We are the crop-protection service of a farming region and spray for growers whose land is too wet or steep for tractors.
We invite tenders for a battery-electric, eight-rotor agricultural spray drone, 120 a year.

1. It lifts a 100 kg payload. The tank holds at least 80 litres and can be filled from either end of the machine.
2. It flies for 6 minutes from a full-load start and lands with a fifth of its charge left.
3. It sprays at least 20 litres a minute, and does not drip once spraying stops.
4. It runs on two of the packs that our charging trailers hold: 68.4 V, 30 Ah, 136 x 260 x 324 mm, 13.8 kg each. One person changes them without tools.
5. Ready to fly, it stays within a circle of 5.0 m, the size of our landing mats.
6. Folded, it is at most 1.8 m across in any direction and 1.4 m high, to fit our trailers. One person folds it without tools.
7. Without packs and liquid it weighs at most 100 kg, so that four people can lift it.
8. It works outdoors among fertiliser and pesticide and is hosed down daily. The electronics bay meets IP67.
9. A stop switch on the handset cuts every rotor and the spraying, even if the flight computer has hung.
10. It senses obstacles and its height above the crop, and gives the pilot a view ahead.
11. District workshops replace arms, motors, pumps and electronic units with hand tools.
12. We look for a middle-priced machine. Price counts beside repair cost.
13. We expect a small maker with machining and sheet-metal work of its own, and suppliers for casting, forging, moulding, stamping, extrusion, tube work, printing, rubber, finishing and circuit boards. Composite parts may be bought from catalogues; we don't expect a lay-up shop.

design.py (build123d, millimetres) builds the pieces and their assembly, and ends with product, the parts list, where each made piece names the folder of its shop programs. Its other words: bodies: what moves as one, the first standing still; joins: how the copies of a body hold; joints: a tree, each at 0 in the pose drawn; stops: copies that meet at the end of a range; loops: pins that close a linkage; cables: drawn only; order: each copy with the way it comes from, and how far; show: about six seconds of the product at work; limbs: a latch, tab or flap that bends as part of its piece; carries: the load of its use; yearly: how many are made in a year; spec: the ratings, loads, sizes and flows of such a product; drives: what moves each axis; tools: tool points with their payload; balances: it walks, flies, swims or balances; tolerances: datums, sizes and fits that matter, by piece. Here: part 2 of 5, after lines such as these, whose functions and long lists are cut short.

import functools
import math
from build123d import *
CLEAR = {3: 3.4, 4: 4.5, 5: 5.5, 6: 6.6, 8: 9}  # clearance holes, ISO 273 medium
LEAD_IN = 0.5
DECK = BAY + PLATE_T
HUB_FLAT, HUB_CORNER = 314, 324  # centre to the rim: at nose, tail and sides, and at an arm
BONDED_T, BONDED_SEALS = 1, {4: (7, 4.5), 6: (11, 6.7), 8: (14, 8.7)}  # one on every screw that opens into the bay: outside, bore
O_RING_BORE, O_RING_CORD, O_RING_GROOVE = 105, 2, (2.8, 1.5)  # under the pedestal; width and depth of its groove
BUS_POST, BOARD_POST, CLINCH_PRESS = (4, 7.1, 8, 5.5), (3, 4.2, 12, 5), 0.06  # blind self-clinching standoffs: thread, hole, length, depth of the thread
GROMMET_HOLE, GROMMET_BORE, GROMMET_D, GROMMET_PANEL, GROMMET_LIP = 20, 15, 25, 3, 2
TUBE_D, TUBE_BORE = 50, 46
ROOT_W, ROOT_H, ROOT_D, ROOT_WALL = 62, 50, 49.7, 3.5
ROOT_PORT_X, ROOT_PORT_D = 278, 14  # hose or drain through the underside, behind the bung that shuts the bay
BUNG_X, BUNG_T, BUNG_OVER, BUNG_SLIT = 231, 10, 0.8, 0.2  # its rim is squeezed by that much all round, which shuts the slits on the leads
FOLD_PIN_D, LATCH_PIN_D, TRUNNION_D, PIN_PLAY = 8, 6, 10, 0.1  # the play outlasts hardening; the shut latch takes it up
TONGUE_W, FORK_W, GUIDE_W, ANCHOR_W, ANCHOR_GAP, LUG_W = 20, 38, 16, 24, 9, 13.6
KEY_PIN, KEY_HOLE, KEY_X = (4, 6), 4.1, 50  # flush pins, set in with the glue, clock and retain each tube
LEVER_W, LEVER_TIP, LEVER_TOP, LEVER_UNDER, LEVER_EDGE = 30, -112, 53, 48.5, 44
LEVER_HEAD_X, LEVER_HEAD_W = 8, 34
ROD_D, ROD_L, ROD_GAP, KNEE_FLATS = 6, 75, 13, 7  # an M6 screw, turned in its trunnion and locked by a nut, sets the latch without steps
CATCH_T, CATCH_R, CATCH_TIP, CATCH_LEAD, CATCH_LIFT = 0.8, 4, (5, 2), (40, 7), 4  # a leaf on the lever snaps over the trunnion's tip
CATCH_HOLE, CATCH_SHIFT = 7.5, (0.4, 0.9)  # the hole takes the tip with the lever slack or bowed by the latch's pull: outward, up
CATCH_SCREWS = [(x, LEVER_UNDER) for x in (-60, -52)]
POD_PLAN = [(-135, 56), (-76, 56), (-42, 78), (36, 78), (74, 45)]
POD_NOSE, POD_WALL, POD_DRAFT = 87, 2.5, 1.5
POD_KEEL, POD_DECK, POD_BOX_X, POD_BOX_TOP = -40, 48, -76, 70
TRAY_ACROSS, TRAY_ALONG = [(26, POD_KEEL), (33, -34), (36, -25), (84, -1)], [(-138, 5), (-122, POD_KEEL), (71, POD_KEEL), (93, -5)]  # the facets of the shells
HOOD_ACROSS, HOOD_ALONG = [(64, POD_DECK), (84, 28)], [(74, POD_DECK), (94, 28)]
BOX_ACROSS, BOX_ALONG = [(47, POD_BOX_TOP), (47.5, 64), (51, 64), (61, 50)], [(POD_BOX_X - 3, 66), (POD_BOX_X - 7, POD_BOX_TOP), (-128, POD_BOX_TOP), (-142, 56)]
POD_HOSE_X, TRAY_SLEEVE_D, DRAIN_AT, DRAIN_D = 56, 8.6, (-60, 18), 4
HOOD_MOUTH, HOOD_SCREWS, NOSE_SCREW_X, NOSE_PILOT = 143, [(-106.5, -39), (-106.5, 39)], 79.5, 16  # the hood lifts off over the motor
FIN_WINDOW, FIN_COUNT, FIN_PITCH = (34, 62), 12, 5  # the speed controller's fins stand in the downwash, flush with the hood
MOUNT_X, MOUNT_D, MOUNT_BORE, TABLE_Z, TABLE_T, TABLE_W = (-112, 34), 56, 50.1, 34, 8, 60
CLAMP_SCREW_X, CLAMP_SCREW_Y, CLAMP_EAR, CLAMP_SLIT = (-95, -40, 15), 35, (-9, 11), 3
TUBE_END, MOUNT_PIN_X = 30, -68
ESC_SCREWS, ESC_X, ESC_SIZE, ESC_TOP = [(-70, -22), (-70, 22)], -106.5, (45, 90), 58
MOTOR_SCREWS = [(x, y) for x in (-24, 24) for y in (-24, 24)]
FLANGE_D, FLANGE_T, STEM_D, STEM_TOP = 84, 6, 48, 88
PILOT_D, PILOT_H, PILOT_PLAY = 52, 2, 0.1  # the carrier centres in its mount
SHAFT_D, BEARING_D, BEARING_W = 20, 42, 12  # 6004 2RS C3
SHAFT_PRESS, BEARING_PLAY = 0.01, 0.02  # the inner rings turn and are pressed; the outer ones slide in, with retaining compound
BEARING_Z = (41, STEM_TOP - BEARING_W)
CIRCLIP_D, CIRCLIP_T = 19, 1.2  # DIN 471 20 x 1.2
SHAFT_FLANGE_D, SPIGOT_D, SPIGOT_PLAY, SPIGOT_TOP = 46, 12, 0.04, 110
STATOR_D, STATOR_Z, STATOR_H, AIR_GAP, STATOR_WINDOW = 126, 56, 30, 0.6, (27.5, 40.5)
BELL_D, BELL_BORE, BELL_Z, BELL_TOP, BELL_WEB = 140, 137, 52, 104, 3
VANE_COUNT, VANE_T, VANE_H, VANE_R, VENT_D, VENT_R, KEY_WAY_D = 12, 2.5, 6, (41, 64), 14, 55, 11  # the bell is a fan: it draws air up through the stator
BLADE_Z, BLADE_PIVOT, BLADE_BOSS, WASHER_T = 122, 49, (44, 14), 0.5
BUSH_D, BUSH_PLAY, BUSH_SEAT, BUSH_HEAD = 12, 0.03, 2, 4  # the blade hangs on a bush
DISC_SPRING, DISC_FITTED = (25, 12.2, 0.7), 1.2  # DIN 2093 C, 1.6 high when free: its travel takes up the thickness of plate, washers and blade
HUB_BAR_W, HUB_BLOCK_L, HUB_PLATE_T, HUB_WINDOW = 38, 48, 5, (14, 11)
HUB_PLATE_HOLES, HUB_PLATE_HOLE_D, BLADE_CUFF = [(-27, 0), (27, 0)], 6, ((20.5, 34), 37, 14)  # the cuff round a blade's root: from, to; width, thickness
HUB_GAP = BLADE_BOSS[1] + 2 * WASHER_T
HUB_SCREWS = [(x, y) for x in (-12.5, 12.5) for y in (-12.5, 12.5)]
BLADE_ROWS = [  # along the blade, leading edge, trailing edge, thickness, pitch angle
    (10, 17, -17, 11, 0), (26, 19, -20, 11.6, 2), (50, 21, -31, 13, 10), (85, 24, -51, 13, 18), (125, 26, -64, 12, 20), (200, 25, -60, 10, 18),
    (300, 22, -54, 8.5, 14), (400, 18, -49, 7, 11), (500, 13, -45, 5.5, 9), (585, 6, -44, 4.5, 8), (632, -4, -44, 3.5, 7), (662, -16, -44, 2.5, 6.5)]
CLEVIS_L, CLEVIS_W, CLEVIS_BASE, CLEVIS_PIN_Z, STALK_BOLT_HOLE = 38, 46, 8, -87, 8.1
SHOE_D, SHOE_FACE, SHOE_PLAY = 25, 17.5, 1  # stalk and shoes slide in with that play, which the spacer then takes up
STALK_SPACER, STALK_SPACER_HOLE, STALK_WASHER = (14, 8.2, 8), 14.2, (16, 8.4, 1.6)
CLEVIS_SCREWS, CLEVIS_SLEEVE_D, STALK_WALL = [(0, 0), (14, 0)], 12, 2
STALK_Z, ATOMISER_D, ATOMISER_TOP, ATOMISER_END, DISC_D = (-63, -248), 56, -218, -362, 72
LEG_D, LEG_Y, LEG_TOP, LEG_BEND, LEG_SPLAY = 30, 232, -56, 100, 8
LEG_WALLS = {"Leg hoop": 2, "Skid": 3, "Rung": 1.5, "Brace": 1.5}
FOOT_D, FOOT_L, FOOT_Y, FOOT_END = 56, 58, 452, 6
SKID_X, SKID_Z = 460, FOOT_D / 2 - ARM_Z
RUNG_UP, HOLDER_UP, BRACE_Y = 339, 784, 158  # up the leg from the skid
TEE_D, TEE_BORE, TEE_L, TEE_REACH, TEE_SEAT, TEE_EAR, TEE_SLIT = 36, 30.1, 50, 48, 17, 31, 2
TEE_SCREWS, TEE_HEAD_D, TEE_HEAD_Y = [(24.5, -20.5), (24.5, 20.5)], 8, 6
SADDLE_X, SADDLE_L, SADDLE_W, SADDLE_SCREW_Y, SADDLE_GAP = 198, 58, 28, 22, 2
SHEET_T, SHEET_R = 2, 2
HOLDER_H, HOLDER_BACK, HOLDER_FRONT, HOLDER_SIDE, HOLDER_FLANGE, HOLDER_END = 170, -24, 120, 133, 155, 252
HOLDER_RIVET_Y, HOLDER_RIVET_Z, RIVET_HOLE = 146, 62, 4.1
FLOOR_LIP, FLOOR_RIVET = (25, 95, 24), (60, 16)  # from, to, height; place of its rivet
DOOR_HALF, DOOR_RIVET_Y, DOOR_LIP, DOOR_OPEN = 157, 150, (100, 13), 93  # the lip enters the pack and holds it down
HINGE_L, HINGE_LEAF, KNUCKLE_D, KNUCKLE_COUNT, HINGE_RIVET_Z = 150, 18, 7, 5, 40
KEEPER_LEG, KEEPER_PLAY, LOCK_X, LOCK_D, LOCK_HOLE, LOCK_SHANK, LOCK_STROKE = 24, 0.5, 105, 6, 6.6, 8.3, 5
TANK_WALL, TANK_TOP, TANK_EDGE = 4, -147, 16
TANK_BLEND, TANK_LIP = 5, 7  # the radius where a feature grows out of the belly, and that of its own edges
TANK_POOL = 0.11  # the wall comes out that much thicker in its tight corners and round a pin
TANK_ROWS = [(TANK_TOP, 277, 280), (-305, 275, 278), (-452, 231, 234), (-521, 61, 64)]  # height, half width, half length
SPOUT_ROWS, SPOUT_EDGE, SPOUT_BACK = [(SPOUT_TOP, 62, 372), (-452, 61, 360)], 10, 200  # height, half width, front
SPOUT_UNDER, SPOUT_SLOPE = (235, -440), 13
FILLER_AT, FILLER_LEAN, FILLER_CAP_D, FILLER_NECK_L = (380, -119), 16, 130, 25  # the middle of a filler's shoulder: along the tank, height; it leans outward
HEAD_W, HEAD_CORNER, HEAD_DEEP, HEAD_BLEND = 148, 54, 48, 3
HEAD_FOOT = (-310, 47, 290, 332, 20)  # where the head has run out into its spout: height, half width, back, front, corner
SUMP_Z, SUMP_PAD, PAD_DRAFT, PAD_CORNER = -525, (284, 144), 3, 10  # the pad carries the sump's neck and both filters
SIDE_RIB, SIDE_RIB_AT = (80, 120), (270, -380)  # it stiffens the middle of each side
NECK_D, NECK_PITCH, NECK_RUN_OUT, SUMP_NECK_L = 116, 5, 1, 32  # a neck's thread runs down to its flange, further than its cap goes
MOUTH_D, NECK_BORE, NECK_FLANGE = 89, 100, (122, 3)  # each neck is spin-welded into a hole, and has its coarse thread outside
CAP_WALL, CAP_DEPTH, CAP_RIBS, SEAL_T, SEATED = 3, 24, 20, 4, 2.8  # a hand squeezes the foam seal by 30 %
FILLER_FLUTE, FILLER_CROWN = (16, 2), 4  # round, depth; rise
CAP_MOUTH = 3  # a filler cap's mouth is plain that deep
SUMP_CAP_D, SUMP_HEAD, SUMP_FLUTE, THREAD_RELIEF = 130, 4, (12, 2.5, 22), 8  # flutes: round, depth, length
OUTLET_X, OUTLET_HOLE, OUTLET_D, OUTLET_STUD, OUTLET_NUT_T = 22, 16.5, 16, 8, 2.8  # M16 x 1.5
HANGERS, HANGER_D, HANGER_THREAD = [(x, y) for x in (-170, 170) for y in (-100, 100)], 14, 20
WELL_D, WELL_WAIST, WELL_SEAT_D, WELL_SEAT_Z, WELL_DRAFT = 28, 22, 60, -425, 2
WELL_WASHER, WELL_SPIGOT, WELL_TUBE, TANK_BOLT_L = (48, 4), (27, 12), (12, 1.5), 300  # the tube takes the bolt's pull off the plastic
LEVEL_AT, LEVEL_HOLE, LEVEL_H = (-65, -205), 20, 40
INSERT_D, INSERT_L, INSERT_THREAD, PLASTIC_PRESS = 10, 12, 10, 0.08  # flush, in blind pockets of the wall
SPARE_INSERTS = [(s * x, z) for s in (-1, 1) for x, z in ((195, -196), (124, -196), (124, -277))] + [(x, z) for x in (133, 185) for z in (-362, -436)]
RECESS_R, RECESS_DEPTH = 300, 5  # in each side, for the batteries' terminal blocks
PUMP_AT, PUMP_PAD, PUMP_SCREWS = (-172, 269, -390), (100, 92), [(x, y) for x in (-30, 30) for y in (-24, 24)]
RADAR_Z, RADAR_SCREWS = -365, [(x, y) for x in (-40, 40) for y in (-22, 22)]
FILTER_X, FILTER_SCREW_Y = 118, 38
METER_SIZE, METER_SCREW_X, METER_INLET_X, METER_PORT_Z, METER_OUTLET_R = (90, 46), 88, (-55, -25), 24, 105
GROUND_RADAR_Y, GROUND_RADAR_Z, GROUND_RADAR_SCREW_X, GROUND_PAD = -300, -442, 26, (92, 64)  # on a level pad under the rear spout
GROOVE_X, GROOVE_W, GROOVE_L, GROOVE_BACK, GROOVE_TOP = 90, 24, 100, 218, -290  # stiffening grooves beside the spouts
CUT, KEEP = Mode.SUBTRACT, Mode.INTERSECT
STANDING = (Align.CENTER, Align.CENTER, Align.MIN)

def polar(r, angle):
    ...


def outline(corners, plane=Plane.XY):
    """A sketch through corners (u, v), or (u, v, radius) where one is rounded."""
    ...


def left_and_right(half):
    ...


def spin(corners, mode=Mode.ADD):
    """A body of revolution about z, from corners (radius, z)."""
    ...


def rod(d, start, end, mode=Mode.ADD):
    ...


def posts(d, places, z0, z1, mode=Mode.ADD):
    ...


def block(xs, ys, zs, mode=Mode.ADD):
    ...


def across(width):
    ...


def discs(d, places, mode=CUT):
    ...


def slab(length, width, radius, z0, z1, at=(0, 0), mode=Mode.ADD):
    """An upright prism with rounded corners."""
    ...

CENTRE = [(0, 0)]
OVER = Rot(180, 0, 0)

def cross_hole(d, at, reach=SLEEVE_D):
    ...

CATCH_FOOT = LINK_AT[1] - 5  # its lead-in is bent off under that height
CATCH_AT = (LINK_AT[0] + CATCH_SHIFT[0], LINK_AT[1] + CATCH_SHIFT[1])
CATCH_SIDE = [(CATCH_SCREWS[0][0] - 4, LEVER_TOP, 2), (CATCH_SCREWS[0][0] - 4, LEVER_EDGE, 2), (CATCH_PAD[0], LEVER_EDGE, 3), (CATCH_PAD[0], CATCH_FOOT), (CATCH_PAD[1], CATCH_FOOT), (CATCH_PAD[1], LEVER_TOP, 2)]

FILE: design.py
def make_safety_catch():
    """It lies on the lever's side; a finger lifts its lead-in before the lever will open."""
    angle, length = CATCH_LEAD
    bend = Axis((0, LEVER_W / 2 + CATCH_T + CATCH_R, CATCH_FOOT), (1, 0, 0))
    with BuildPart() as catch:
        with BuildSketch(Plane.XZ.offset(-LEVER_W / 2)):
            add(outline(CATCH_SIDE))
            discs(CLEAR[3], CATCH_SCREWS)
            discs(CATCH_HOLE, [CATCH_AT])
        extrude(amount=-CATCH_T)
        foot = catch.faces().sort_by(Axis.Z)[0]
        revolve(foot, bend, angle)
        extrude(foot.rotate(bend, angle), length - math.radians(angle) * CATCH_R)
    return catch.part


def pin_profile(d, grip):
    """A headed pin with the groove for a DIN 6799 clip; the head bears on z = 0."""
    r, groove, clip = (d - PIN_PLAY) / 2, {6: 2.5, 8: 3}[d], -grip - 0.2
    end = clip - 0.8 - 2
    return [(0, 2.5), (d / 2 + 1.4, 2.5), (d / 2 + 2, 1.9), (d / 2 + 2, 0), (r, 0), (r, clip), (groove, clip), (groove, clip - 0.8), (r, clip - 0.8), (r, end + 0.5), (r - 0.5, end), (0, end)]


def make_fold_pin():
    with BuildPart() as pin:
        spin(pin_profile(FOLD_PIN_D, FORK_W))
    return pin.part


def make_latch_pin():
    with BuildPart() as pin:
        spin(pin_profile(LATCH_PIN_D, LEVER_HEAD_W))
    return pin.part


TRUNNION_R, TRUNNION_END = (TRUNNION_D - PIN_PLAY) / 2, LEVER_W / 2 + CATCH_TIP[1]


def trunnion_profile():
    r, half, tip = TRUNNION_R, ANCHOR_W / 2, CATCH_TIP[0] / 2
    return [(0, TRUNNION_END), (tip - LEAD_IN, TRUNNION_END), (tip, TRUNNION_END - LEAD_IN), (tip, half), (r - LEAD_IN, half), (r, half - LEAD_IN), (r, LEAD_IN - half), (r - LEAD_IN, -half), (0, -half)]


def make_trunnion():
    with BuildPart() as trunnion:
        spin(trunnion_profile())
        rod(ROD_D, (-TRUNNION_D, 0, 0), (TRUNNION_D, 0, 0), CUT)
    return trunnion.part


def make_knee_pin():
    """The latch's screw passes through it, and head and lock nut clamp it on two flats."""
    with BuildPart() as pin:
        Cylinder(TRUNNION_R, LEVER_W)
        chamfer(pin.edges().filter_by(GeomType.CIRCLE), LEAD_IN)
        for side in (-1, 1):
            block((side * KNEE_FLATS / 2, side * TRUNNION_D), across(TRUNNION_D), across(ROD_GAP - 1), CUT)
        rod(ROD_D + 0.2, (-TRUNNION_D, 0, 0), (TRUNNION_D, 0, 0), CUT)
    return pin.part


def make_aerial_clip():
    r = TUBE_D / 2
    with BuildPart() as clip:
        rod(TUBE_D + 8, (-7, 0, 0), (7, 0, 0))
        block((-7, 7), across(14), (-r - 16, r + 13))
        rod(TUBE_D, (-7, 0, 0), (7, 0, 0), CUT)
        block((-7, 7), across(2), (0, r + 13), CUT)
        rod(CLEAR[3], (0, -7, r + 8), (0, 7, r + 8), CUT)
        posts(7, CENTRE, 0, -r - 16, CUT)
    return clip.part


# ================================================================ pod and motor
def mount_section():
    r, keel, under = MOUNT_D / 2, POD_KEEL + POD_WALL, TABLE_Z - TABLE_T
    with BuildSketch() as section:
        Circle(r)
        for side in (-1, 1):  # two rails carry the motor and the speed controller
            add(outline([(side * y, *rest) for y, *rest in [(14, 0), (14, TABLE_Z, 1), (TABLE_W / 2, TABLE_Z, 1), (TABLE_W / 2, under, 1), (19, under, 1.4), (19, 0)]]))
        add(outline(left_and_right([(6.5, 0), (6.5, keel, 1)])))
        add(outline([(0, CLAMP_EAR[0]), (CLAMP_SCREW_Y + 6, CLAMP_EAR[0], 1), (CLAMP_SCREW_Y + 6, CLAMP_EAR[1], 1), (0, CLAMP_EAR[1])]))
        Circle(MOUNT_BORE / 2, mode=CUT)
    return section.sketch


def make_motor_mount():
    with BuildPart() as mount:
        extrude(Plane.YZ.offset(MOUNT_X[0]) * mount_section(), MOUNT_X[1] - MOUNT_X[0])
        block(MOUNT_X, (0, 2 * CLAMP_SCREW_Y), across(CLAMP_SLIT), CUT)
        clamps = [(x, CLAMP_SCREW_Y) for x in CLAMP_SCREW_X]
        posts(CLEAR[5], clamps, CLAMP_EAR[0], 0, CUT)
        posts(5, clamps, 0, CLAMP_EAR[1], CUT)
        posts(6, MOTOR_SCREWS, TABLE_Z, TABLE_Z - TABLE_T, CUT)
        posts(4, ESC_SCREWS, TABLE_Z, TABLE_Z - TABLE_T, CUT)
        posts(6, CLEVIS_SCREWS, POD_KEEL, 0, CUT)
        posts(PILOT_D, CENTRE, TABLE_Z, TABLE_Z - PILOT_H - 0.5, CUT)
        rod(KEY_HOLE, (MOUNT_PIN_X, 0, 0), (MOUNT_PIN_X, -MOUNT_D, 0), CUT)
    return mount.part


def pod_prism(wall, height):
    """The pod's plan, drafted away from the parting at z = 0."""
    with BuildSketch() as plan:
        with BuildLine():
            x, y = POD_PLAN[-1]
            Polyline(*POD_PLAN[::-1], *[(u, -v) for u, v in POD_PLAN])
            ThreePointArc((x, -y), (POD_NOSE, 0), (x, y))
        make_face()
        if wall:
            offset(amount=-wall, kind=Kind.INTERSECTION)
    face = plan.face() if plan.face().normal_at().Z > 0 else -plan.face()
    with BuildPart() as prism:
        extrude(face, abs(height), taper=POD_DRAFT)
        if height < 0:
            mirror(about=Plane.XY, mode=Mode.REPLACE)
    return prism.part


def shell_outline(corners, plane, wall):
    """The outline through corners, or with a wall the one inside it."""
    with BuildSketch() as sketch:
        add(outline(corners))
        if wall:
            offset(amount=-wall, kind=Kind.INTERSECTION)
    return plane * sketch.sketch


def faceted(section, side, wall):
    """What lies within a half section across the pod, and within an outline along it."""
    with BuildPart() as body:
        extrude(shell_outline(left_and_right(section), Plane.YZ, wall), 150, both=True)
        extrude(shell_outline(side, Plane.XZ, wall), 90, both=True, mode=KEEP)
    return body.part


def tray_body(wall=0.0):
    prism, facets = pod_prism(wall, POD_KEEL), faceted([*TRAY_ACROSS, (TRAY_ACROSS[-1][0], 5)], [*TRAY_ALONG, (TRAY_ALONG[-1][0], 5)], wall)
    with BuildPart() as body:
        add(prism)
        add(facets, mode=KEEP)
        with Locations((NOSE_SCREW_X, 0, POD_KEEL)):  # the nose screw's boss is cored from below
            Cone(2.4, 2, -POD_KEEL - NOSE_PILOT - 2, align=STANDING, mode=CUT)
    return body.part


def make_pod_tray():
    outer, room = tray_body(), tray_body(POD_WALL)
    with BuildPart() as tray:
        add(outer)
        add(room, mode=CUT)
        posts(GROMMET_D + 3, [(POD_HOSE_X, 0)], POD_KEEL, POD_KEEL + GROMMET_PANEL)  # a pad for the grommet
        with BuildPart(mode=Mode.PRIVATE) as boss:  # for the hood's nose screw
            with Locations((NOSE_SCREW_X, 0, 0)):
                Cone(4, 3.5, -POD_KEEL, align=(Align.CENTER, Align.CENTER, Align.MAX))
            extrude(outline(left_and_right([(0.7, 0), (1.1, POD_KEEL)]), Plane.YZ.offset(NOSE_SCREW_X)), POD_NOSE - NOSE_SCREW_X)
            add(outer, mode=KEEP)
        add(boss.part)
        with Locations((NOSE_SCREW_X, 0, 0)):
            Cone(1.3, 1.5, NOSE_PILOT, align=(Align.CENTER, Align.CENTER, Align.MAX), mode=CUT)
        rod(TUBE_D + 1, (-140, 0, 0), (MOUNT_X[0], 0, 0), CUT)
        posts(TRAY_SLEEVE_D + 0.2, CENTRE, POD_KEEL, 0, CUT)
    return tray.part


def make_sprayer_tray():
    with BuildPart() as tray:
        add(make_pod_tray())
        posts(GROMMET_HOLE, [(POD_HOSE_X, 0)], POD_KEEL, 0, CUT)  # for the atomiser's hose and lead
        posts(CLEVIS_SLEEVE_D + 0.2, CLEVIS_SCREWS, POD_KEEL, 0, CUT)
        posts(DRAIN_D, [DRAIN_AT], POD_KEEL, 0, CUT)
    return tray.part

def hood_body(wall=0.0):
    deck = faceted([*HOOD_ACROSS, (HOOD_ACROSS[-1][0], -5)], [(-142, -5), (-142, POD_DECK), *HOOD_ALONG, (HOOD_ALONG[-1][0], -5)], wall)
    box = faceted([*BOX_ACROSS, (BOX_ACROSS[-1][0], -5)], [(POD_BOX_X - 1, -5), *BOX_ALONG, (BOX_ALONG[-1][0], -5)], wall)  # over the speed controller
    prism = pod_prism(wall, POD_BOX_TOP + 2)
    with BuildPart() as body:
        add(deck)
        add(box)
        add(prism, mode=KEEP)
        with Locations((NOSE_SCREW_X, 0, POD_WALL - 1.4 * wall)):  # the well of the nose screw
            Cone(3.7 + 0.8 * wall, 4.4 + 0.8 * wall, POD_DECK + 2, align=STANDING, mode=CUT)
    return body.part


def make_pod_hood():
    outer, room = hood_body(), hood_body(POD_WALL)
    with BuildPart() as hood:
        add(outer)
        add(room, mode=CUT)
        with Locations((0, 0, POD_DECK)):
            Cone(HOOD_MOUTH / 2 + 0.4, HOOD_MOUTH / 2, 16, align=(Align.CENTER, Align.CENTER, Align.MAX), mode=CUT)
        slab(*FIN_WINDOW, 3, ESC_TOP, POD_BOX_TOP, (ESC_X, 0), CUT)
        posts(CLEAR[4], HOOD_SCREWS, ESC_TOP, POD_BOX_TOP, CUT)
        posts(4, [(NOSE_SCREW_X, 0)], 0, POD_WALL, CUT)
        extrude(outline(left_and_right([(27, 0), (25.5, 61, 3)]), Plane.YZ.offset(-140)), 14, mode=CUT)  # for the tube and the lamp
    return hood.part


def carrier_profile():
    seat, bore, top, low = (BEARING_D + BEARING_PLAY) / 2, BEARING_D / 2 - 2.5, TABLE_Z + FLANGE_T, TABLE_Z - PILOT_H
    stem, pilot, collar = (STEM_D - 0.05) / 2, (PILOT_D - PILOT_PLAY) / 2, STEM_D / 2 + 3  # the stator is bonded on the stem, against its collar
    outside = [(pilot - 0.5, low), (pilot, low + 0.5), (pilot, TABLE_Z), (FLANGE_D / 2 - 0.5, TABLE_Z), (FLANGE_D / 2, TABLE_Z + 0.5), (FLANGE_D / 2, top), (collar, top, 0.4), (collar, STATOR_Z), (stem, STATOR_Z),
               (stem, STEM_TOP - 0.5), (stem - 0.5, STEM_TOP)]
    inside = [(seat + 0.5, STEM_TOP), (seat, STEM_TOP - 0.5), (seat, BEARING_Z[1]), (bore, BEARING_Z[1]), (bore, BEARING_Z[0] + BEARING_W), (seat, BEARING_Z[0] + BEARING_W), (seat, low + 0.5), (seat + 0.5, low)]
    return outside, inside


def make_stator_carrier():
    outside, inside = carrier_profile()
    with BuildPart() as carrier:
        spin(outside + inside)
        posts(CLEAR[6], MOTOR_SCREWS, TABLE_Z, STATOR_Z, CUT)
    return carrier.part


def shaft_profile():
    r, groove, flange, under = (SHAFT_D + SHAFT_PRESS) / 2, BEARING_Z[0] - CIRCLIP_T - 0.1, SHAFT_FLANGE_D / 2, BELL_TOP - BELL_WEB
    spigot, low, high = (SPIGOT_D - SPIGOT_PLAY) / 2, BEARING_Z[0] + BEARING_W + 1, BEARING_Z[1] - 1
    relief = [(r, low), (r - 0.2, low + 1), (r - 0.2, high - 1), (r, high)]  # between the bearings' seats
    return [(0, TABLE_Z + 2), (r - 0.6, TABLE_Z + 2), (r, TABLE_Z + 2.6), (r, groove), (CIRCLIP_D / 2, groove), (CIRCLIP_D / 2, BEARING_Z[0]), (r, BEARING_Z[0]), *relief, (r, STEM_TOP), (r + 3, STEM_TOP),
            (r + 3, STEM_TOP + 3), (flange, STEM_TOP + 3), (flange, under), (spigot, under), (spigot, SPIGOT_TOP - 0.6), (spigot - 0.6, SPIGOT_TOP), (0, SPIGOT_TOP)]


def make_motor_shaft():
    with BuildPart() as shaft:
        spin(shaft_profile())
        posts(6, HUB_SCREWS, STEM_TOP + 3, BELL_TOP, CUT)
    return shaft.part


VANE_Z = (BELL_TOP - BELL_WEB - VANE_H, BELL_TOP - BELL_WEB)
VENTS = [polar(VENT_R, 360 / VANE_COUNT * (k + 0.5)) for k in range(VANE_COUNT)]


def bell_profile():
    r, bore, ledge = BELL_D / 2, BELL_BORE / 2, STATOR_Z + STATOR_H + 1
    outside = [(r, BELL_Z), (r, BELL_TOP - 6), (r - 6, BELL_TOP), (SPIGOT_D / 2, BELL_TOP)]
    inside = [(SPIGOT_D / 2, VANE_Z[1]), (VANE_R[0], VANE_Z[1]), (VANE_R[0], VANE_Z[0]), (bore - 1, VANE_Z[0]), (bore - 1, ledge), (bore, ledge), (bore, BELL_Z + 0.5), (bore + 0.5, BELL_Z)]
    return outside, inside


def between_spokes(count, width, radii, corner):
    """The gaps that spokes leave in a ring, with their outer corners rounded."""
    with BuildSketch() as gaps:
        Circle(radii[1])
        Circle(radii[0], mode=CUT)
        with PolarLocations(radii[1], count):
            Rectangle(radii[1] + 2 * radii[0], width, mode=CUT)
        fillet([v for v in gaps.vertices() if math.hypot(v.X, v.Y) > radii[1] - 0.01], corner)
    return gaps.sketch


def make_motor_bell():
    outside, inside = bell_profile()
    with BuildPart() as bell:
        spin(outside + inside)
        extrude(Pos(0, 0, VANE_Z[0]) * between_spokes(VANE_COUNT, VANE_T, (VANE_R[0] - 1, VANE_R[1]), 5.5), VANE_H, mode=CUT)
        posts(VENT_D, VENTS, VANE_Z[1], BELL_TOP, CUT)
        posts(KEY_WAY_D, MOTOR_SCREWS, VANE_Z[1], BELL_TOP, CUT)  # the motor's screws are reached through these
        posts(CLEAR[6], HUB_SCREWS, BELL_Z, BELL_TOP, CUT)
    return bell.part


BLADE_PIVOTS = [(x, 0) for x in across(2 * BLADE_PIVOT)]
HUB_FLOOR, HUB_ROOF = BLADE_Z - HUB_GAP / 2, BLADE_Z + HUB_GAP / 2


def make_propeller_hub():
    with BuildPart() as hub:
        with BuildSketch(Plane.XY.offset(BELL_TOP)):
            SlotCenterToCenter(2 * BLADE_PIVOT, HUB_BAR_W)
        extrude(amount=HUB_FLOOR - BELL_TOP)
        slab(HUB_BLOCK_L, HUB_BAR_W, 3, HUB_FLOOR, HUB_ROOF)
        posts(SPIGOT_D, CENTRE, BELL_TOP, HUB_ROOF, CUT)
        posts(CLEAR[6], HUB_SCREWS, BELL_TOP, HUB_ROOF, CUT)
        posts(8, BLADE_PIVOTS, BELL_TOP, HUB_ROOF, CUT)
        posts(BUSH_D, BLADE_PIVOTS, HUB_FLOOR - BUSH_SEAT, HUB_FLOOR, CUT)
        block(across(HUB_WINDOW[0]), across(HUB_BAR_W), (HUB_ROOF - HUB_WINDOW[1], HUB_ROOF), CUT)
    return hub.part


def make_propeller_plate():
    with BuildPart() as plate:
        with BuildSketch():
            SlotCenterToCenter(2 * BLADE_PIVOT, HUB_BAR_W)
            discs(SPIGOT_D, CENTRE)
            discs(6.4, HUB_SCREWS)
            discs(HUB_PLATE_HOLE_D, HUB_PLATE_HOLES)
            discs(BUSH_D, BLADE_PIVOTS)
        extrude(amount=HUB_PLATE_T)
    return plate.part


BUSH_NECK = HUB_ROOF + HUB_PLATE_T + DISC_FITTED  # a disc spring under the bush's head presses the plate on the blade's washers


def bush_profile():
    r, head, bore, foot, top = (BUSH_D - BUSH_PLAY) / 2, DISC_SPRING[0] / 2, 4.1, HUB_FLOOR - BUSH_SEAT, BUSH_NECK + BUSH_HEAD
    return [(bore, foot), (r - 0.3, foot), (r, foot + 0.3), (r, BUSH_NECK), (head, BUSH_NECK), (head, top - 1), (head - 1, top), (bore, top)]


def make_blade_bush():
    with BuildPart() as bush:
        spin(bush_profile())
    return bush.part


def make_friction_washer():
    with BuildPart() as washer:
        posts(HUB_BAR_W, CENTRE, 0, WASHER_T)
        posts(BUSH_D + 0.3, CENTRE, 0, WASHER_T, CUT)
    return washer.part


def blade_section(x, lead, trail, thick, angle):
    slope, camber = math.tan(math.radians(angle)), 0.03 * (lead - trail) * min(angle / 6, 1)
    shape = [(1, 0.05), (0.8, 0.24), (0.55, 0.43), (0.3, 0.5), (0.1, 0.39), (0.025, 0.22)]  # share of the chord from the nose, and of the thickness

    def point(share, half):
        y = lead + share * (trail - lead)
        return Vector(x, y, y * slope + 4 * camber * share * (1 - share) + half * thick)

    points = [point(s, h) for s, h in shape] + [point(0, 0)] + [point(s, -h) for s, h in shape[::-1]]
    return Face(Wire([Edge.make_spline(points, parameters=[0, 2, 4.5, 7, 9, 10, 10.7, 11.4, 12.4, 14.4, 16.9, 19.4, 21.4]), Edge.make_line(points[-1], points[0])]))


@functools.cache
def make_anticlockwise_blade():
    (start, end), width, thick = BLADE_CUFF
    with BuildPart() as cuff:
        with BuildSketch(Plane.YZ.offset(start)):
            RectangleRounded(width, thick, 3)
        extrude(amount=end - start)
        chamfer(cuff.faces().sort_by(Axis.X)[-1].edges(), 1.5)
    with BuildPart() as blade:
        loft([blade_section(*row) for row in BLADE_ROWS])
        Cylinder(BLADE_BOSS[0] / 2, BLADE_BOSS[1])
        add(cuff.part)
        Cylinder(BUSH_D / 2 + 0.05, 2 * BLADE_BOSS[1], mode=CUT)
    return blade.part


def make_clockwise_blade():
    other = make_anticlockwise_blade()
    with BuildPart() as blade:
        add(other)
        mirror(about=Plane.XY, mode=Mode.REPLACE)
    return blade.part


def clevis_gap(roof):
    near, far, low = SHOE_FACE, -SHOE_FACE - SHOE_PLAY, CLEVIS_PIN_Z - CLEVIS_L
    return outline([(near, roof, 5.5), (near, low), (far, low), (far, roof, 5.5)], Plane.YZ)


CLEVIS_ROOFS = POD_KEEL - CLEVIS_BASE, CLEVIS_PIN_Z + LEG_D / 2


def make_clevis():
    r = CLEVIS_L / 2
    with BuildPart() as clevis:
        extrude(outline(left_and_right([(r, POD_KEEL), (r, CLEVIS_PIN_Z - r, r - 0.1)]), Plane.XZ), CLEVIS_W / 2, both=True)
        extrude(Pos(-LEG_D / 2, 0, 0) * clevis_gap(CLEVIS_ROOFS[0]), CLEVIS_L, mode=CUT)
        extrude(clevis_gap(CLEVIS_ROOFS[1]), -r, mode=CUT)  # the web above stops the stalk both ways
        cross_hole(STALK_BOLT_HOLE, (0, CLEVIS_PIN_Z))
        rod(STALK_SPACER_HOLE, (0, 0, CLEVIS_PIN_Z), (0, -CLEVIS_W, CLEVIS_PIN_Z), CUT)
        posts(CLEAR[6], CLEVIS_SCREWS, POD_KEEL, CLEVIS_PIN_Z, CUT)
    return clevis.part


def make_stalk():
    with BuildPart() as stalk:
        posts(LEG_D, CENTRE, *STALK_Z)
        posts(LEG_D - 2 * STALK_WALL, CENTRE, *STALK_Z, CUT)
        cross_hole(STALK_BOLT_HOLE, (0, CLEVIS_PIN_Z))
    return stalk.part


def make_stalk_shoe():
    """One on each side of the stalk, whose axis is y. The springs' spacer presses on one, and the other rubs on an ear of the clevis."""
    r = SHOE_D / 2
    with BuildPart() as shoe:
        spin([(0, 0), (r, 0), (r, SHOE_FACE - LEAD_IN), (r - LEAD_IN, SHOE_FACE), (0, SHOE_FACE)])
        cross_hole(LEG_D, (0, 0))
        posts(8.4, CENTRE, 0, SHOE_FACE, CUT)
    return shoe.part


# ================================================================ landing gear
def up_the_leg(distance):
    """x and z of the right leg's centre line."""
    return SKID_X - distance * math.sin(math.radians(LEG_SPLAY)), SKID_Z + distance * math.cos(math.radians(LEG_SPLAY))


LEG_LENGTH = (LEG_TOP - SKID_Z) / math.cos(math.radians(LEG_SPLAY))  # skid to where leg and cross bar would meet
TUBE_LENGTHS = {"Skid": 2 * (FOOT_Y - FOOT_END), "Rung": 2 * (LEG_Y - TEE_SEAT), "Brace": 2 * (up_the_leg(RUNG_UP)[0] - TEE_SEAT)}


def make_leg_hoop():
    with BuildPart() as hoop:
        with BuildLine(Plane.XZ) as path:
            FilletPolyline(*left_and_right([up_the_leg(TEE_SEAT), up_the_leg(LEG_LENGTH)]), radius=LEG_BEND)
        with BuildSketch(Plane(path.line @ 0, z_dir=path.line % 0)):
            Circle(LEG_D / 2)
            Circle(LEG_D / 2 - LEG_WALLS["Leg hoop"], mode=CUT)
        sweep()
    return hoop.part


def leg_tube(name):
    with BuildPart() as tube:
        Cylinder(LEG_D / 2, TUBE_LENGTHS[name])
        Cylinder(LEG_D / 2 - LEG_WALLS[name], TUBE_LENGTHS[name], mode=CUT)
    return tube.part


def make_skid():
    return leg_tube("Skid")


def make_rung():
    return leg_tube("Rung")


def make_brace():
    return leg_tube("Brace")


def make_tee():
    """One slit runs through the socket into the ring, so that two screws close both."""
    r = TEE_D / 2
    with BuildPart() as tee:
        Cylinder(r, TEE_L)
        block((0, r), across(TEE_D), across(TEE_L))
        rod(TEE_D, (r, 0, 0), (TEE_REACH, 0, 0))
        extrude(outline(left_and_right([(7, TEE_L / 2, 2), (r, 11, 12), (r, -11, 12), (7, -TEE_L / 2, 2)]), Plane.YZ.offset(r)), TEE_EAR - r)
        Cylinder(TEE_BORE / 2, TEE_L, mode=CUT)
        rod(TEE_BORE, (TEE_SEAT, 0, 0), (TEE_REACH, 0, 0), CUT)
        block((0, TEE_REACH), across(TEE_SLIT), across(TEE_L), CUT)
        for x, z in TEE_SCREWS:
            rod(TEE_HEAD_D, (x, TEE_HEAD_Y, z), (x, r, z), CUT)
            rod(CLEAR[4], (x, 0, z), (x, r, z), CUT)
            rod(4, (x, 0, z), (x, -r, z), CUT)
    return tee.part


def make_leg_saddle():
    """About the leg's axis, which runs along x."""
    top = -DECK - LEG_TOP
    with BuildPart() as saddle:
        extrude(outline(left_and_right([(SADDLE_L / 2, top, 2), (SADDLE_L / 2, SADDLE_GAP / 2, 1)]), Plane.YZ), SADDLE_W / 2, both=True)
        rod(LEG_D, (-SADDLE_W, 0, 0), (SADDLE_W, 0, 0), CUT)
        posts(6, [(0, y) for y in across(2 * SADDLE_SCREW_Y)], 0, top, CUT)
    return saddle.part


CAP_EAR, CAP_BACK = -9, 32


def make_leg_cap():
    with BuildPart() as cap:
        corners = [(SADDLE_L / 2, -SADDLE_GAP / 2, 1), (SADDLE_L / 2, CAP_EAR), (CAP_BACK / 2, CAP_EAR), (CAP_BACK / 2, -19.5, 4)]
        extrude(outline(left_and_right(corners), Plane.YZ), SADDLE_W / 2, both=True)
        rod(LEG_D, (-SADDLE_W, 0, 0), (SADDLE_W, 0, 0), CUT)
        posts(CLEAR[6], [(0, y) for y in across(2 * SADDLE_SCREW_Y)], 0, -LEG_D, CUT)
    return cap.part


def make_foot():
    r, groove = FOOT_D / 2, FOOT_D / 2 - 4
    grooves = [corner for z in (19, 31, 43) for corner in ((r, z, 1), (groove, z + 0.6, 1), (groove, z + 3.4, 1), (r, z + 4, 1))]
    with BuildPart() as foot:
        spin([(12, 0), (r, 0, 5), *grooves, (r, FOOT_L, 4), (LEG_D / 2 + 0.8, FOOT_L), (LEG_D / 2 - 0.2, FOOT_L - 2), (LEG_D / 2 - 0.2, FOOT_END), (12, FOOT_END)])
    return foot.part


def folded(corners, side=1):
    """The section of a bent sheet, from the corners of its outside (side -1: of its inside), which turns to the left."""
    def inward(a, b):
        way = (Vector(b) - Vector(a)).normalized()
        return Vector(-way.Y, way.X) * SHEET_T * side

    shifts = [inward(a, b) for a, b in zip(corners, corners[1:])]
    mitres = [shifts[0], *((a + b) / (1 + a.dot(b) / SHEET_T**2) for a, b in zip(shifts, shifts[1:])), shifts[-1]]
    other = [(x + s.X, y + s.Y) for (x, y), s in zip(corners, mitres)]
    outside, inside = ([face[0], *((*c, r) for c in face[1:-1]), face[-1]] for face, r in zip((corners, other)[::side], (SHEET_R + SHEET_T, SHEET_R)))
    return outside + inside[::-1]


def window(width, height, corner):
    return left_and_right([(width / 2 - corner, height / 2, 4), (width / 2, height / 2 - corner, 4), (width / 2, corner - height / 2, 4), (width / 2 - corner, -height / 2, 4)])


BACK_WINDOWS = [window(150, 84, 24), *([(s * y, z, 3) for y, z in ((178, 0), (212, 38), (212, -38))] for s in (-1, 1))]
SIDE_WINDOW = window(78, 104, 12)
EAR_REACH, EAR_FROM, SLOT_W = 22, 205, LEG_D + 0.6
LEG_SLOT = left_and_right([(SLOT_W / 2, HOLDER_END), (SLOT_W / 2, LEG_Y - SLOT_W / 2, SLOT_W / 2 - 0.1)])
LIP_Y, RELIEF = HOLDER_SIDE + 2 * SHEET_T, SHEET_R + SHEET_T + 3
HOLDER_RIVETS = [(y, z) for y in across(2 * HOLDER_RIVET_Y) for z in across(2 * HOLDER_RIVET_Z)]


def make_holder_back():
    """x outward from the leg's axis, z up the leg from the holder's middle."""
    top = HOLDER_H / 2
    with BuildPart() as back:
        extrude(outline(folded([(EAR_REACH, top), (HOLDER_BACK, top), (HOLDER_BACK, -top), (HOLDER_FRONT, -top)]), Plane.XZ), HOLDER_END, both=True)
        block((HOLDER_BACK, EAR_REACH), across(2 * EAR_FROM), (top - RELIEF, top), CUT)
        for side in (-1, 1):
            block((EAR_REACH, HOLDER_FRONT), (side * (LIP_Y - RELIEF), side * HOLDER_END), (-top, 0), CUT)
            extrude(outline([(x, side * y, *r) for x, y, *r in LEG_SLOT]), top, both=True, mode=CUT)
        tray = folded([(-LIP_Y, FLOOR_LIP[2] - top), (-LIP_Y, -top), (LIP_Y, -top), (LIP_Y, FLOOR_LIP[2] - top)])
        extrude(outline(tray, Plane.YZ.offset(FLOOR_LIP[0])), FLOOR_LIP[1] - FLOOR_LIP[0])
        cross_hole(RIVET_HOLE, (FLOOR_RIVET[0], FLOOR_RIVET[1] - top), LIP_Y)
        with BuildSketch(Plane.YZ.offset(HOLDER_BACK)):
            for corners in BACK_WINDOWS:
                add(outline(corners))
            discs(RIVET_HOLE, HOLDER_RIVETS, Mode.ADD)
        extrude(amount=SHEET_T, mode=CUT)
    return back.part


SIDE_H = HOLDER_H - 2 * (SHEET_R + SHEET_T) - 1
SIDE_X = (HOLDER_BACK + SHEET_T, HOLDER_FRONT)


def make_holder_side():
    with BuildPart() as side:
        extrude(outline(folded([(SIDE_X[0], HOLDER_FLANGE), (SIDE_X[0], HOLDER_SIDE), (SIDE_X[1], HOLDER_SIDE)])), SIDE_H / 2, both=True)
        extrude(Pos(sum(SIDE_X) / 2, 0, 0) * outline(SIDE_WINDOW, Plane.XZ), HOLDER_FLANGE, both=True, mode=CUT)
        for z in across(2 * HOLDER_RIVET_Z):
            rod(RIVET_HOLE, (SIDE_X[0], HOLDER_RIVET_Y, z), (0, HOLDER_RIVET_Y, z), CUT)
        for z in across(2 * HINGE_RIVET_Z):
            cross_hole(RIVET_HOLE, (LOCK_X, z), HOLDER_FLANGE)
        cross_hole(LOCK_HOLE, (LOCK_X, 0), HOLDER_FLANGE)
        for z in across(HOLDER_H - 2 * FLOOR_RIVET[1]):
            cross_hole(RIVET_HOLE, (FLOOR_RIVET[0], z), HOLDER_FLANGE)
    return side.part


DOOR_FACE, WALL_FACE = HOLDER_FRONT + SHEET_T, HOLDER_SIDE + SHEET_T
DOOR_RIVETS = [(y, z) for y in across(2 * DOOR_RIVET_Y) for z in across(2 * HOLDER_RIVET_Z)]
DOOR_AXIS, KEEPER_Y = (HOLDER_FRONT - KNUCKLE_D / 2, WALL_FACE + KNUCKLE_D / 2), -WALL_FACE - KEEPER_PLAY


def make_holder_door():
    top = HOLDER_H / 2
    with BuildPart() as door:
        with BuildSketch(Plane.YZ.offset(HOLDER_FRONT)):
            RectangleRounded(2 * DOOR_HALF, HOLDER_H, 4)
            discs(RIVET_HOLE, DOOR_RIVETS)
            with Locations((0, top)):
                Rectangle(DOOR_LIP[0] + 2 * SHEET_T, 2 * RELIEF, mode=CUT)
        extrude(amount=SHEET_T)
        extrude(outline(folded([(DOOR_FACE, top - RELIEF), (DOOR_FACE, top), (DOOR_FACE - DOOR_LIP[1], top)]), Plane.XZ), DOOR_LIP[0] / 2, both=True)
    return door.part


def make_door_keeper():
    """An angle behind the door's free edge, which carries the plunger."""
    with BuildPart() as keeper:
        extrude(outline(folded([(HOLDER_FRONT, -DOOR_HALF), (HOLDER_FRONT, KEEPER_Y), (HOLDER_FRONT - KEEPER_LEG, KEEPER_Y)])), HINGE_L / 2, both=True)
        for z in across(2 * HOLDER_RIVET_Z):
            rod(RIVET_HOLE, (HOLDER_FRONT, -DOOR_RIVET_Y, z), (LOCK_X, -DOOR_RIVET_Y, z), CUT)
        cross_hole(LOCK_SHANK, (LOCK_X, 0), DOOR_HALF)
    return keeper.part


# ================================================================ tank
def rounded_plan(z, half_x, y0, y1, radius):
    return outline(left_and_right([(half_x, y0, radius), (half_x, y1, radius)]), Plane.XY.offset(z))


def sloping_face(rows, x, z):
    """A place on the tank's front between two rows (height, half width, front): its z points out of the tank, its y up."""
    (z0, _, y0), (z1, _, y1) = rows
    return Location(Plane((x, y0 + (y1 - y0) * (z - z0) / (z1 - z0), z), x_dir=(-1, 0, 0), z_dir=(0, z0 - z1, y1 - y0)))


ENDS = [Location(), Rot(0, 0, 180)]  # the tank and the gear look the same from both ends
FILLER = Pos(0, *FILLER_AT) * Rot(-FILLER_LEAN, 0, 0)
PUMP_SEATS = [end * Location(Plane(PUMP_AT, x_dir=(-1, 0, 0), z_dir=(0, *polar(1, -PAD_DRAFT)))) for end in ENDS]
RIB_SEATS = [end * Location(Plane((SIDE_RIB_AT[0], 0, SIDE_RIB_AT[1]), x_dir=(0, 1, 0), z_dir=(1, 0, -0.02))) for end in ENDS]
RADAR_SEATS = [end * sloping_face(SPOUT_ROWS, 0, RADAR_Z) for end in ENDS]
FILTER_SEATS = [end * Pos(-FILTER_X, 0, SUMP_Z) * OVER for end in ENDS]
METER_SEAT, LEVEL_SEAT = Pos(0, 0, TANK_TOP), Pos(*LEVEL_AT, TANK_TOP)
GROUND_RADAR_SEAT, SUMP_SEAT = Pos(0, GROUND_RADAR_Y, GROUND_RADAR_Z) * OVER, Pos(0, 0, SUMP_Z) * OVER
USED_INSERTS = ([seat * Pos(x, y) for seat in PUMP_SEATS for x, y in PUMP_SCREWS] + [seat * Pos(x, y) for seat in RADAR_SEATS for x, y in RADAR_SCREWS]
                + [METER_SEAT * Pos(x, 0) for x in across(2 * METER_SCREW_X)] + [GROUND_RADAR_SEAT * Pos(x, 0) for x in across(2 * GROUND_RADAR_SCREW_X)]
                + [seat * Pos(0, y) for seat in FILTER_SEATS for y in across(2 * FILTER_SCREW_Y)])
TANK_INSERTS = USED_INSERTS + [end * sloping_face(TANK_ROWS[:2] if z > TANK_ROWS[1][0] else TANK_ROWS[1:3], x, z) for end in ENDS for x, z in SPARE_INSERTS]
MOUTHS = [end * FILLER for end in ENDS[::-1]] + [SUMP_SEAT]
SUMP_END = SUMP_Z - SUMP_NECK_L
TANK_HOLES = [(MOUTH_D, MOUTHS), (LEVEL_HOLE, [LEVEL_SEAT])]
WELL_WAIST_Z = (TANK_TOP + WELL_SEAT_Z) / 2


def tank_rows(rows, wall):
    """Rows (height, half width, half length) moved in by the wall, square to the faces between them."""
    moved = []
    for k, (z, x, y) in enumerate(rows):
        spans = [(a, b) for a, b in zip(rows, rows[1:]) if rows[k] in (a, b)]
        slopes = [[(a[i] - b[i]) / (a[0] - b[0]) for a, b in spans] for i in (1, 2)]
        if k in (0, len(rows) - 1):
            rise = wall if k else -wall
        else:
            rise = wall * sum(math.hypot(1, s[1]) - math.hypot(1, s[0]) for s in slopes) / sum(s[1] - s[0] for s in slopes)
        moved.append((z + rise, *(half + sum(s * rise - wall * math.hypot(1, s) for s in pair) / len(pair) for half, pair in zip((x, y), slopes))))
    return moved


def tank_lip(wall):
    return TANK_LIP - wall * (1 - TANK_POOL)


def tank_blend(wall):
    return TANK_BLEND + wall * (1 - TANK_POOL)


def tank_belly(wall):
    """A flat-faced core, grown all round by the radius of its edges."""
    rows = tank_rows(TANK_ROWS, TANK_EDGE)
    with BuildPart() as belly:
        extrude(outline(left_and_right([(x, z) for z, x, _ in rows]), Plane.XZ), HUB_FLAT, both=True)
        extrude(outline(left_and_right([(y, z) for z, _, y in rows]), Plane.YZ), HUB_FLAT, both=True, mode=KEEP)
        offset(amount=TANK_EDGE - wall)
    return belly.part


def tank_spout(wall):
    rows, (y, z) = tank_rows(SPOUT_ROWS, wall), SPOUT_UNDER
    with BuildPart() as spout:
        extrude(outline([*((front, height) for height, _, front in rows), *((SPOUT_BACK, row[0]) for row in rows[::-1])], Plane.YZ), HEAD_W, both=True)
        extrude(outline(left_and_right([(x, height) for height, x, _ in rows]), Plane.XZ), 2 * SPOUT_BACK, both=True, mode=KEEP)
        fillet(spout.edges().sort_by(SortBy.LENGTH)[-4:], SPOUT_EDGE - wall)
        split(bisect_by=Plane((0, y, z), z_dir=(0, *polar(1, 90 + SPOUT_SLOPE))).offset(wall))
        fillet([edge for end in (0, -1) for edge in spout.faces().sort_by(Axis.Z)[end].edges()], tank_lip(wall))
    return spout.part


def tank_head(wall):
    """A filler's head: it leans outward, and runs out below into its spout."""
    (z, x, back, front, corner), half = HEAD_FOOT, HEAD_W / 2 - wall
    plan, foot = FILLER * rounded_plan(-HEAD_DEEP, half, -half, half, HEAD_CORNER - wall), rounded_plan(z, x - wall, back + wall, front - 1.3 * wall, corner - wall)
    with BuildPart() as head:
        extrude(plan, HEAD_DEEP - wall)
        fillet(head.faces().sort_by(Axis.Z)[-1].edges(), SPOUT_EDGE - wall)
        loft([plan, foot], ruled=True)
    return head.part

def tank_block(size, depth, draft, grown):
    """A pad or a groove: from its flat on z = 0 it widens downward. All its faces are moved out by grown."""
    flare = depth * math.tan(math.radians(draft)) + grown
    with BuildPart() as body:
        with BuildSketch(Plane.XY.offset(-depth)):
            RectangleRounded(*(side + 2 * flare for side in size), PAD_CORNER + flare)
        extrude(amount=depth + grown, taper=draft)
        fillet(body.edges().group_by(Axis.Z)[-1], tank_lip(-grown) if grown < 0 else TANK_LIP + grown)
    return body.part


def tank_well(wall):
    """Two cores meet at its waist; the lower one has the seat of the washer."""
    mouth, waist, seat = (d / 2 + wall for d in (WELL_D, WELL_WAIST, WELL_SEAT_D))
    flare, z = (WELL_SEAT_Z - SUMP_Z) * math.tan(math.radians(WELL_DRAFT)), WELL_SEAT_Z + wall
    with BuildPart() as well:
        spin([(0, TANK_TOP + 1), (mouth, TANK_TOP + 1), (waist, WELL_WAIST_Z), (mouth, z, tank_lip(wall)), (seat, z, tank_blend(wall)), (seat + flare, SUMP_Z), (0, SUMP_Z)])
    return well.part


def insert_pocket(wall):
    """The wall is moulded round a pointed pin, so that no insert passes through it."""
    thick, point = wall * (1 + TANK_POOL), INSERT_D / 4
    r, knee, foot, end = INSERT_D / 2 + thick, thick * math.tan(math.pi / 8), 1.3 * wall, -INSERT_L - point - thick
    with BuildPart() as pocket:
        spin([(0, 0), *[(r + foot, 0)] * (wall > 0), (r, -foot), (r, -INSERT_L - knee, 2 * wall), (point + knee, end, 2 * wall), (0, end)])
    return pocket.part


@functools.cache
def tank_body(wall=0.0):
    """The shut moulding, or with a wall the room inside it."""
    belly, spout, head, well, pocket = (feature(wall) for feature in (tank_belly, tank_spout, tank_head, tank_well, insert_pocket))
    radar_pad, *pads = (tank_block(size, depth, 2 * PAD_DRAFT, -wall) for size, depth in ((GROUND_PAD, 35), (SUMP_PAD, 60), (PUMP_PAD, 45), (SIDE_RIB, 50)))
    groove = Pos(0, GROOVE_BACK + GROOVE_L / 2, GROOVE_TOP) * tank_block((GROOVE_W, GROOVE_L), GROOVE_TOP - SUMP_Z, 1, wall)
    with BuildPart() as filler:
        add(spout)
        add(head)
        fillet(filler.edges(Select.NEW), HEAD_BLEND + wall)
    with BuildPart() as tank:
        add(belly)
        for feature, places in ((filler.part, ENDS), (radar_pad, [GROUND_RADAR_SEAT]), *zip(pads, ([SUMP_SEAT], PUMP_SEATS, RIB_SEATS))):
            add([place * feature for place in places])
            fillet(tank.edges(Select.NEW), tank_blend(wall))
        add([end * Pos(x, 0) * groove for end in ENDS for x in across(2 * GROOVE_X)], mode=CUT)
        fillet(tank.edges(Select.NEW), tank_lip(wall))
        add([Pos(*at) * well for at in HANGERS], mode=CUT)
        fillet(tank.edges(Select.NEW), tank_lip(wall))
        posts(2 * (RECESS_R + wall), [(x, 0) for x in across(2 * (TANK_ROWS[0][1] + RECESS_R - RECESS_DEPTH))], TANK_TOP, TANK_ROWS[2][0], CUT)
        add([place * pocket for place in TANK_INSERTS], mode=CUT)
    return tank.part


def make_tank():
    outer, room = tank_body(), tank_body(TANK_WALL)
    with BuildPart() as tank:
        add(outer)
        add(room, mode=CUT)
        for d, places in TANK_HOLES:
            with Locations(*places):
                Cylinder(d / 2, 4 * TANK_WALL, mode=CUT)
    return tank.part


OUTLETS_AT = [(x, 0) for x in across(2 * OUTLET_X)]


def make_tank_neck(length):
    """Its flange lies on z = 0."""
    bore, spigot, flange, r = NECK_BORE / 2, MOUTH_D / 2, NECK_FLANGE[0] / 2, NECK_D / 2
    with BuildPart() as neck:
        spin([(spigot - 3, -TANK_WALL), (spigot - 1, -TANK_WALL), (spigot, 1 - TANK_WALL), (spigot, 0), (flange, 0), (flange, NECK_FLANGE[1]), (r, NECK_FLANGE[1]), (r, length - 1), (r - 1, length),
              (bore, length), (bore, 2 * NECK_FLANGE[1]), (spigot - 3, NECK_FLANGE[1])])
    return neck.part


def make_filler_cap():
    """Its sealing face is z = 0, and it is open downward. The breather sits inside."""
    r, (d, depth) = FILLER_CAP_D / 2, FILLER_FLUTE
    with BuildPart() as cap:
        with BuildSketch(Plane.XZ):
            with BuildLine():
                crown = TangentArc((0, CAP_WALL + FILLER_CROWN), (r - 2, CAP_WALL), tangent=(1, 0))
                Polyline(crown @ 1, (r, CAP_WALL - 2), (r, -CAP_DEPTH), (0, -CAP_DEPTH), crown @ 0)
            make_face()
        revolve(axis=Axis.Z)
        posts(d, [polar(r + d / 2 - depth, 360 / CAP_RIBS * k) for k in range(CAP_RIBS)], CAP_MOUTH - CAP_DEPTH, CAP_DEPTH, CUT)
        posts(NECK_D, CENTRE, 0, -CAP_DEPTH, CUT)
        posts(NECK_D + 1, CENTRE, CAP_MOUTH - CAP_DEPTH, -CAP_DEPTH, CUT)
    return cap.part


def sump_cap_profile():
    r, bore = SUMP_CAP_D / 2, NECK_D / 2
    outside = [(r, -CAP_DEPTH), (r, SUMP_HEAD - 1), (r - 1, SUMP_HEAD), (0, SUMP_HEAD)]
    return outside, [(0, 0), (bore + 0.5, 0), (bore + 0.5, -THREAD_RELIEF), (bore, -THREAD_RELIEF), (bore, -CAP_DEPTH)]


def make_sump_cap():
    outside, inside = sump_cap_profile()
    d, depth, length = SUMP_FLUTE
    with BuildPart() as cap:
        spin(outside + inside)
        posts(d, [polar((SUMP_CAP_D + d) / 2 - depth, 360 / CAP_RIBS * k) for k in range(CAP_RIBS)], SUMP_HEAD, SUMP_HEAD - length, CUT)
        posts(OUTLET_HOLE, OUTLETS_AT, 0, SUMP_HEAD, CUT)
    return cap.part


def make_cap_seal():
    with BuildPart() as seal:
        posts(NECK_D - 0.4, CENTRE, 0, SEAL_T)
        posts(NECK_BORE, CENTRE, 0, SEAL_T, CUT)
    return seal.part


HANGER_L = -DECK - BONDED_T - TANK_TOP - WELL_WASHER[1]
WELL_TUBE_L = TANK_TOP - WELL_SEAT_Z - 2 * WELL_SPIGOT[1]


def make_hanger():
    """It hangs from z = 0, and is tapped at both ends."""
    with BuildPart() as hanger:
        posts(HANGER_D, CENTRE, 0, -HANGER_L)
        chamfer(hanger.edges().group_by(Axis.Z)[0], LEAD_IN)
        posts(8, CENTRE, 0, -HANGER_THREAD, CUT)
        posts(8, CENTRE, HANGER_THREAD - HANGER_L, -HANGER_L, CUT)
    return hanger.part


def well_washer_profile():
    (d, thick), (spigot, deep), bore = WELL_WASHER, WELL_SPIGOT, CLEAR[8] / 2
    return [(bore, -deep), (spigot / 2 - 1, -deep), (spigot / 2, 1 - deep), (spigot / 2, 0), (d / 2, 0), (d / 2, thick - 1), (d / 2 - 1, thick), (bore, thick)]


def make_well_washer():
    """It bears on z = 0, and its spigot centres it in the well."""
    with BuildPart() as washer:
        spin(well_washer_profile())
    return washer.part


def make_well_tube():
    d, wall = WELL_TUBE
    with BuildPart() as tube:
        posts(d, CENTRE, 0, WELL_TUBE_L)
        posts(d - 2 * wall, CENTRE, 0, WELL_TUBE_L, CUT)
    return tube.part


# ================================================================ standard parts
def make_screw(d, length, button=False):
    """ISO 4762, or ISO 7380 with a button head."""
    key = ({3: 2, 4: 2.5, 5: 3, 6: 4, 8: 5} if button else {3: 2.5, 4: 3, 5: 4, 6: 5, 8: 6})[d]
    r = ({3: 5.7, 4: 7.6, 5: 9.5, 6: 10.5, 8: 14} if button else {3: 5.5, 4: 7, 5: 8.5, 6: 10, 8: 13})[d] / 2
    high = 0.55 * d if button else d
    head = [(r, 0.15 * high), (0.8 * r, 0.65 * high), (0.5 * r, high)] if button else [(r, 0.9 * high), (r - 0.1 * high, high)]
    with BuildPart() as screw:
        spin([(0, -length), (d / 2 - 0.4, -length), (d / 2, 0.4 - length), (d / 2, 0), (r, 0), *head, (0, high)])
        with BuildSketch(Plane.XY.offset(high)):
            RegularPolygon(key / 2, 6, major_radius=False)
        extrude(amount=-0.55 * high, mode=CUT)
    return screw.part


def make_tapping_screw():  # 3.5 x 13
    with BuildPart() as screw:
        spin([(0, -13), (0.35, -13), (1.75, -10.2), (1.75, 0), (3.3, 0), (3.3, 1.7), (2.25, 2.9), (0, 2.9)])
    return screw.part


def make_nut(d, flats, high):
    with BuildPart() as nut:
        with BuildSketch():
            RegularPolygon(flats / 2, 6, major_radius=False)
            Circle(d / 2, mode=CUT)
        extrude(amount=high)
    return nut.part


def make_ring(outside, bore, high):
    with BuildPart() as ring:
        posts(outside, CENTRE, 0, high)
        posts(bore, CENTRE, 0, high, CUT)
    return ring.part


def make_clip(groove, outside, thick):
    """A DIN 6799 E-clip, on the floor of its groove."""
    with BuildPart() as clip:
        add(make_ring(outside, groove, thick))
        block(across(0.7 * groove), (0, -outside), (0, thick), CUT)
    return clip.part


def make_rivet():  # 4 through a grip of 4
    with BuildPart() as rivet:
        spin([(0, 2.4), (2, 1.8), (3.5, 0), (2, 0), (2, -4), (3.5, -4), (2, -5.8), (0, -6.4)])
    return rivet.part


def make_heat_set_insert():  # M6 x 10
    with BuildPart() as insert:
        spin([(3, 0), (3.5, 0), (3.5, -10), (3, -10)])
    return insert.part


def make_clinch_nut(d, shank, body, high):
    with BuildPart() as nut:
        spin([(d / 2, -0.9), (shank / 2, -0.9), (shank / 2, 0), (body / 2, 0), (body / 2, high), (d / 2, high)])
    return nut.part


def make_clinch_standoff(d, hole, length, deep):
    """Its shut head lies flush in the sheet's far face, z = 0, where the sheet has flowed round it."""
    r = (hole + CLINCH_PRESS) / 2
    with BuildPart() as standoff:
        spin([(0, 0), (r, 0), (r, length - 0.2), (r - 0.2, length), (d / 2, length), (d / 2, length - deep), (0, length - deep)])
    return standoff.part


def make_bonded_seal(d):  # steel ring and rubber lip as one
    return make_ring(*BONDED_SEALS[d], BONDED_T)


def make_blanking_pin(d):
    """For a hole of the bung that no lead takes; its head lies under z = 0."""
    r = (d + PLASTIC_PRESS) / 2
    with BuildPart() as pin:
        spin([(0, -2), (r + 1, -2), (r + 1, 0), (r, 0), (r, BUNG_T), (r - 0.7, BUNG_T + 2), (0, BUNG_T + 2)])
    return pin.part


def make_dowel(d, length):  # ISO 2338
    with BuildPart() as dowel:
        posts(d, CENTRE, 0, length)
        chamfer(dowel.edges().filter_by(GeomType.CIRCLE), 0.1 * d)
    return dowel.part


def make_disc_spring(outside, bore, thick, high):
    """As fitted, on its outer edge."""
    with BuildPart() as spring:
        spin([(outside / 2, 0), (outside / 2, thick), (bore / 2, high), (bore / 2, high - thick)])
    return spring.part


def make_insert():
    """Its face lies flush on z = 0."""
    with BuildPart() as insert:
        posts(INSERT_D + PLASTIC_PRESS, CENTRE, -INSERT_L, 0)
        chamfer(insert.edges().group_by(Axis.Z)[0], LEAD_IN)
        posts(5, CENTRE, -INSERT_THREAD, 0, CUT)
    return insert.part


def make_wing_screw():  # M6 x 20
    with BuildPart() as screw:
        spin([(0, -20), (2.4, -20), (3, -19.4), (3, 0), (5.5, 0), (5.5, 17), (0, 17)])
        extrude(outline(left_and_right([(5, 12), (15, 17, 3), (15, 26, 3), (6, 24), (3, 17)]), Plane.XZ), 1.5, both=True)
    return screw.part


def make_o_ring():
    with BuildPart() as ring:
        Torus((O_RING_BORE + O_RING_CORD) / 2, O_RING_CORD / 2)
    return ring.part


def make_pad(size):
    with BuildPart() as pad:
        Box(*size, align=STANDING)
    return pad.part


def make_hose_bush():
    """It lines the hole in the lower plate and the root; its flange lies under z = 0."""
    r, top = (ROOT_PORT_D + PLASTIC_PRESS) / 2, DECK - ROOT_H / 2 + ROOT_WALL
    with BuildPart() as bush:
        spin([(r - 1, -1.5), (r + 2, -1.5), (r + 2, 0), (r, 0), (r, top - 0.5), (r - 0.5, top), (r - 1, top)])
    return bush.part


def make_grommet(hole, bore, outside, lip, panel):
    """Its panel lies under z = 0."""
    with BuildPart() as grommet:
        with Locations((0, 0, lip / 2), (0, 0, -panel - lip / 2)):
            Cylinder(outside / 2, lip)
        fillet(grommet.edges(), 0.4 * lip)
        posts(hole, CENTRE, 0, -panel)
        posts(bore, CENTRE, lip, -panel - lip, CUT)
        fillet(grommet.edges().filter_by(GeomType.CIRCLE).filter_by(lambda e: abs(e.radius - bore / 2) < 0.01), 0.2 * lip)
    return grommet.part


def make_circlip():  # DIN 471 20 x 1.2
    inner, lug, back, gap, hole = CIRCLIP_D / 2, 4, 2.6, 3.6, 2
    side = gap / 2 + lug / 2
    with BuildPart() as ring:
        with BuildSketch() as flat:
            with Locations((0, 0.2 * back)):
                Circle(inner + 0.8 * back)
            with Locations((-side, -0.6 * inner), (side, -0.6 * inner)):
                Rectangle(lug, inner + lug, align=(Align.CENTER, Align.MAX))
            Circle(inner + lug, mode=KEEP)
            Circle(inner, mode=CUT)
            Rectangle(gap, inner + 2 * lug, align=(Align.CENTER, Align.MAX), mode=CUT)
            fillet(flat.vertices(), 0.15 * back)
            discs(hole, [(x, -math.sqrt((inner + lug - hole) ** 2 - side**2)) for x in (-side, side)])
        extrude(amount=CIRCLIP_T)
    return ring.part
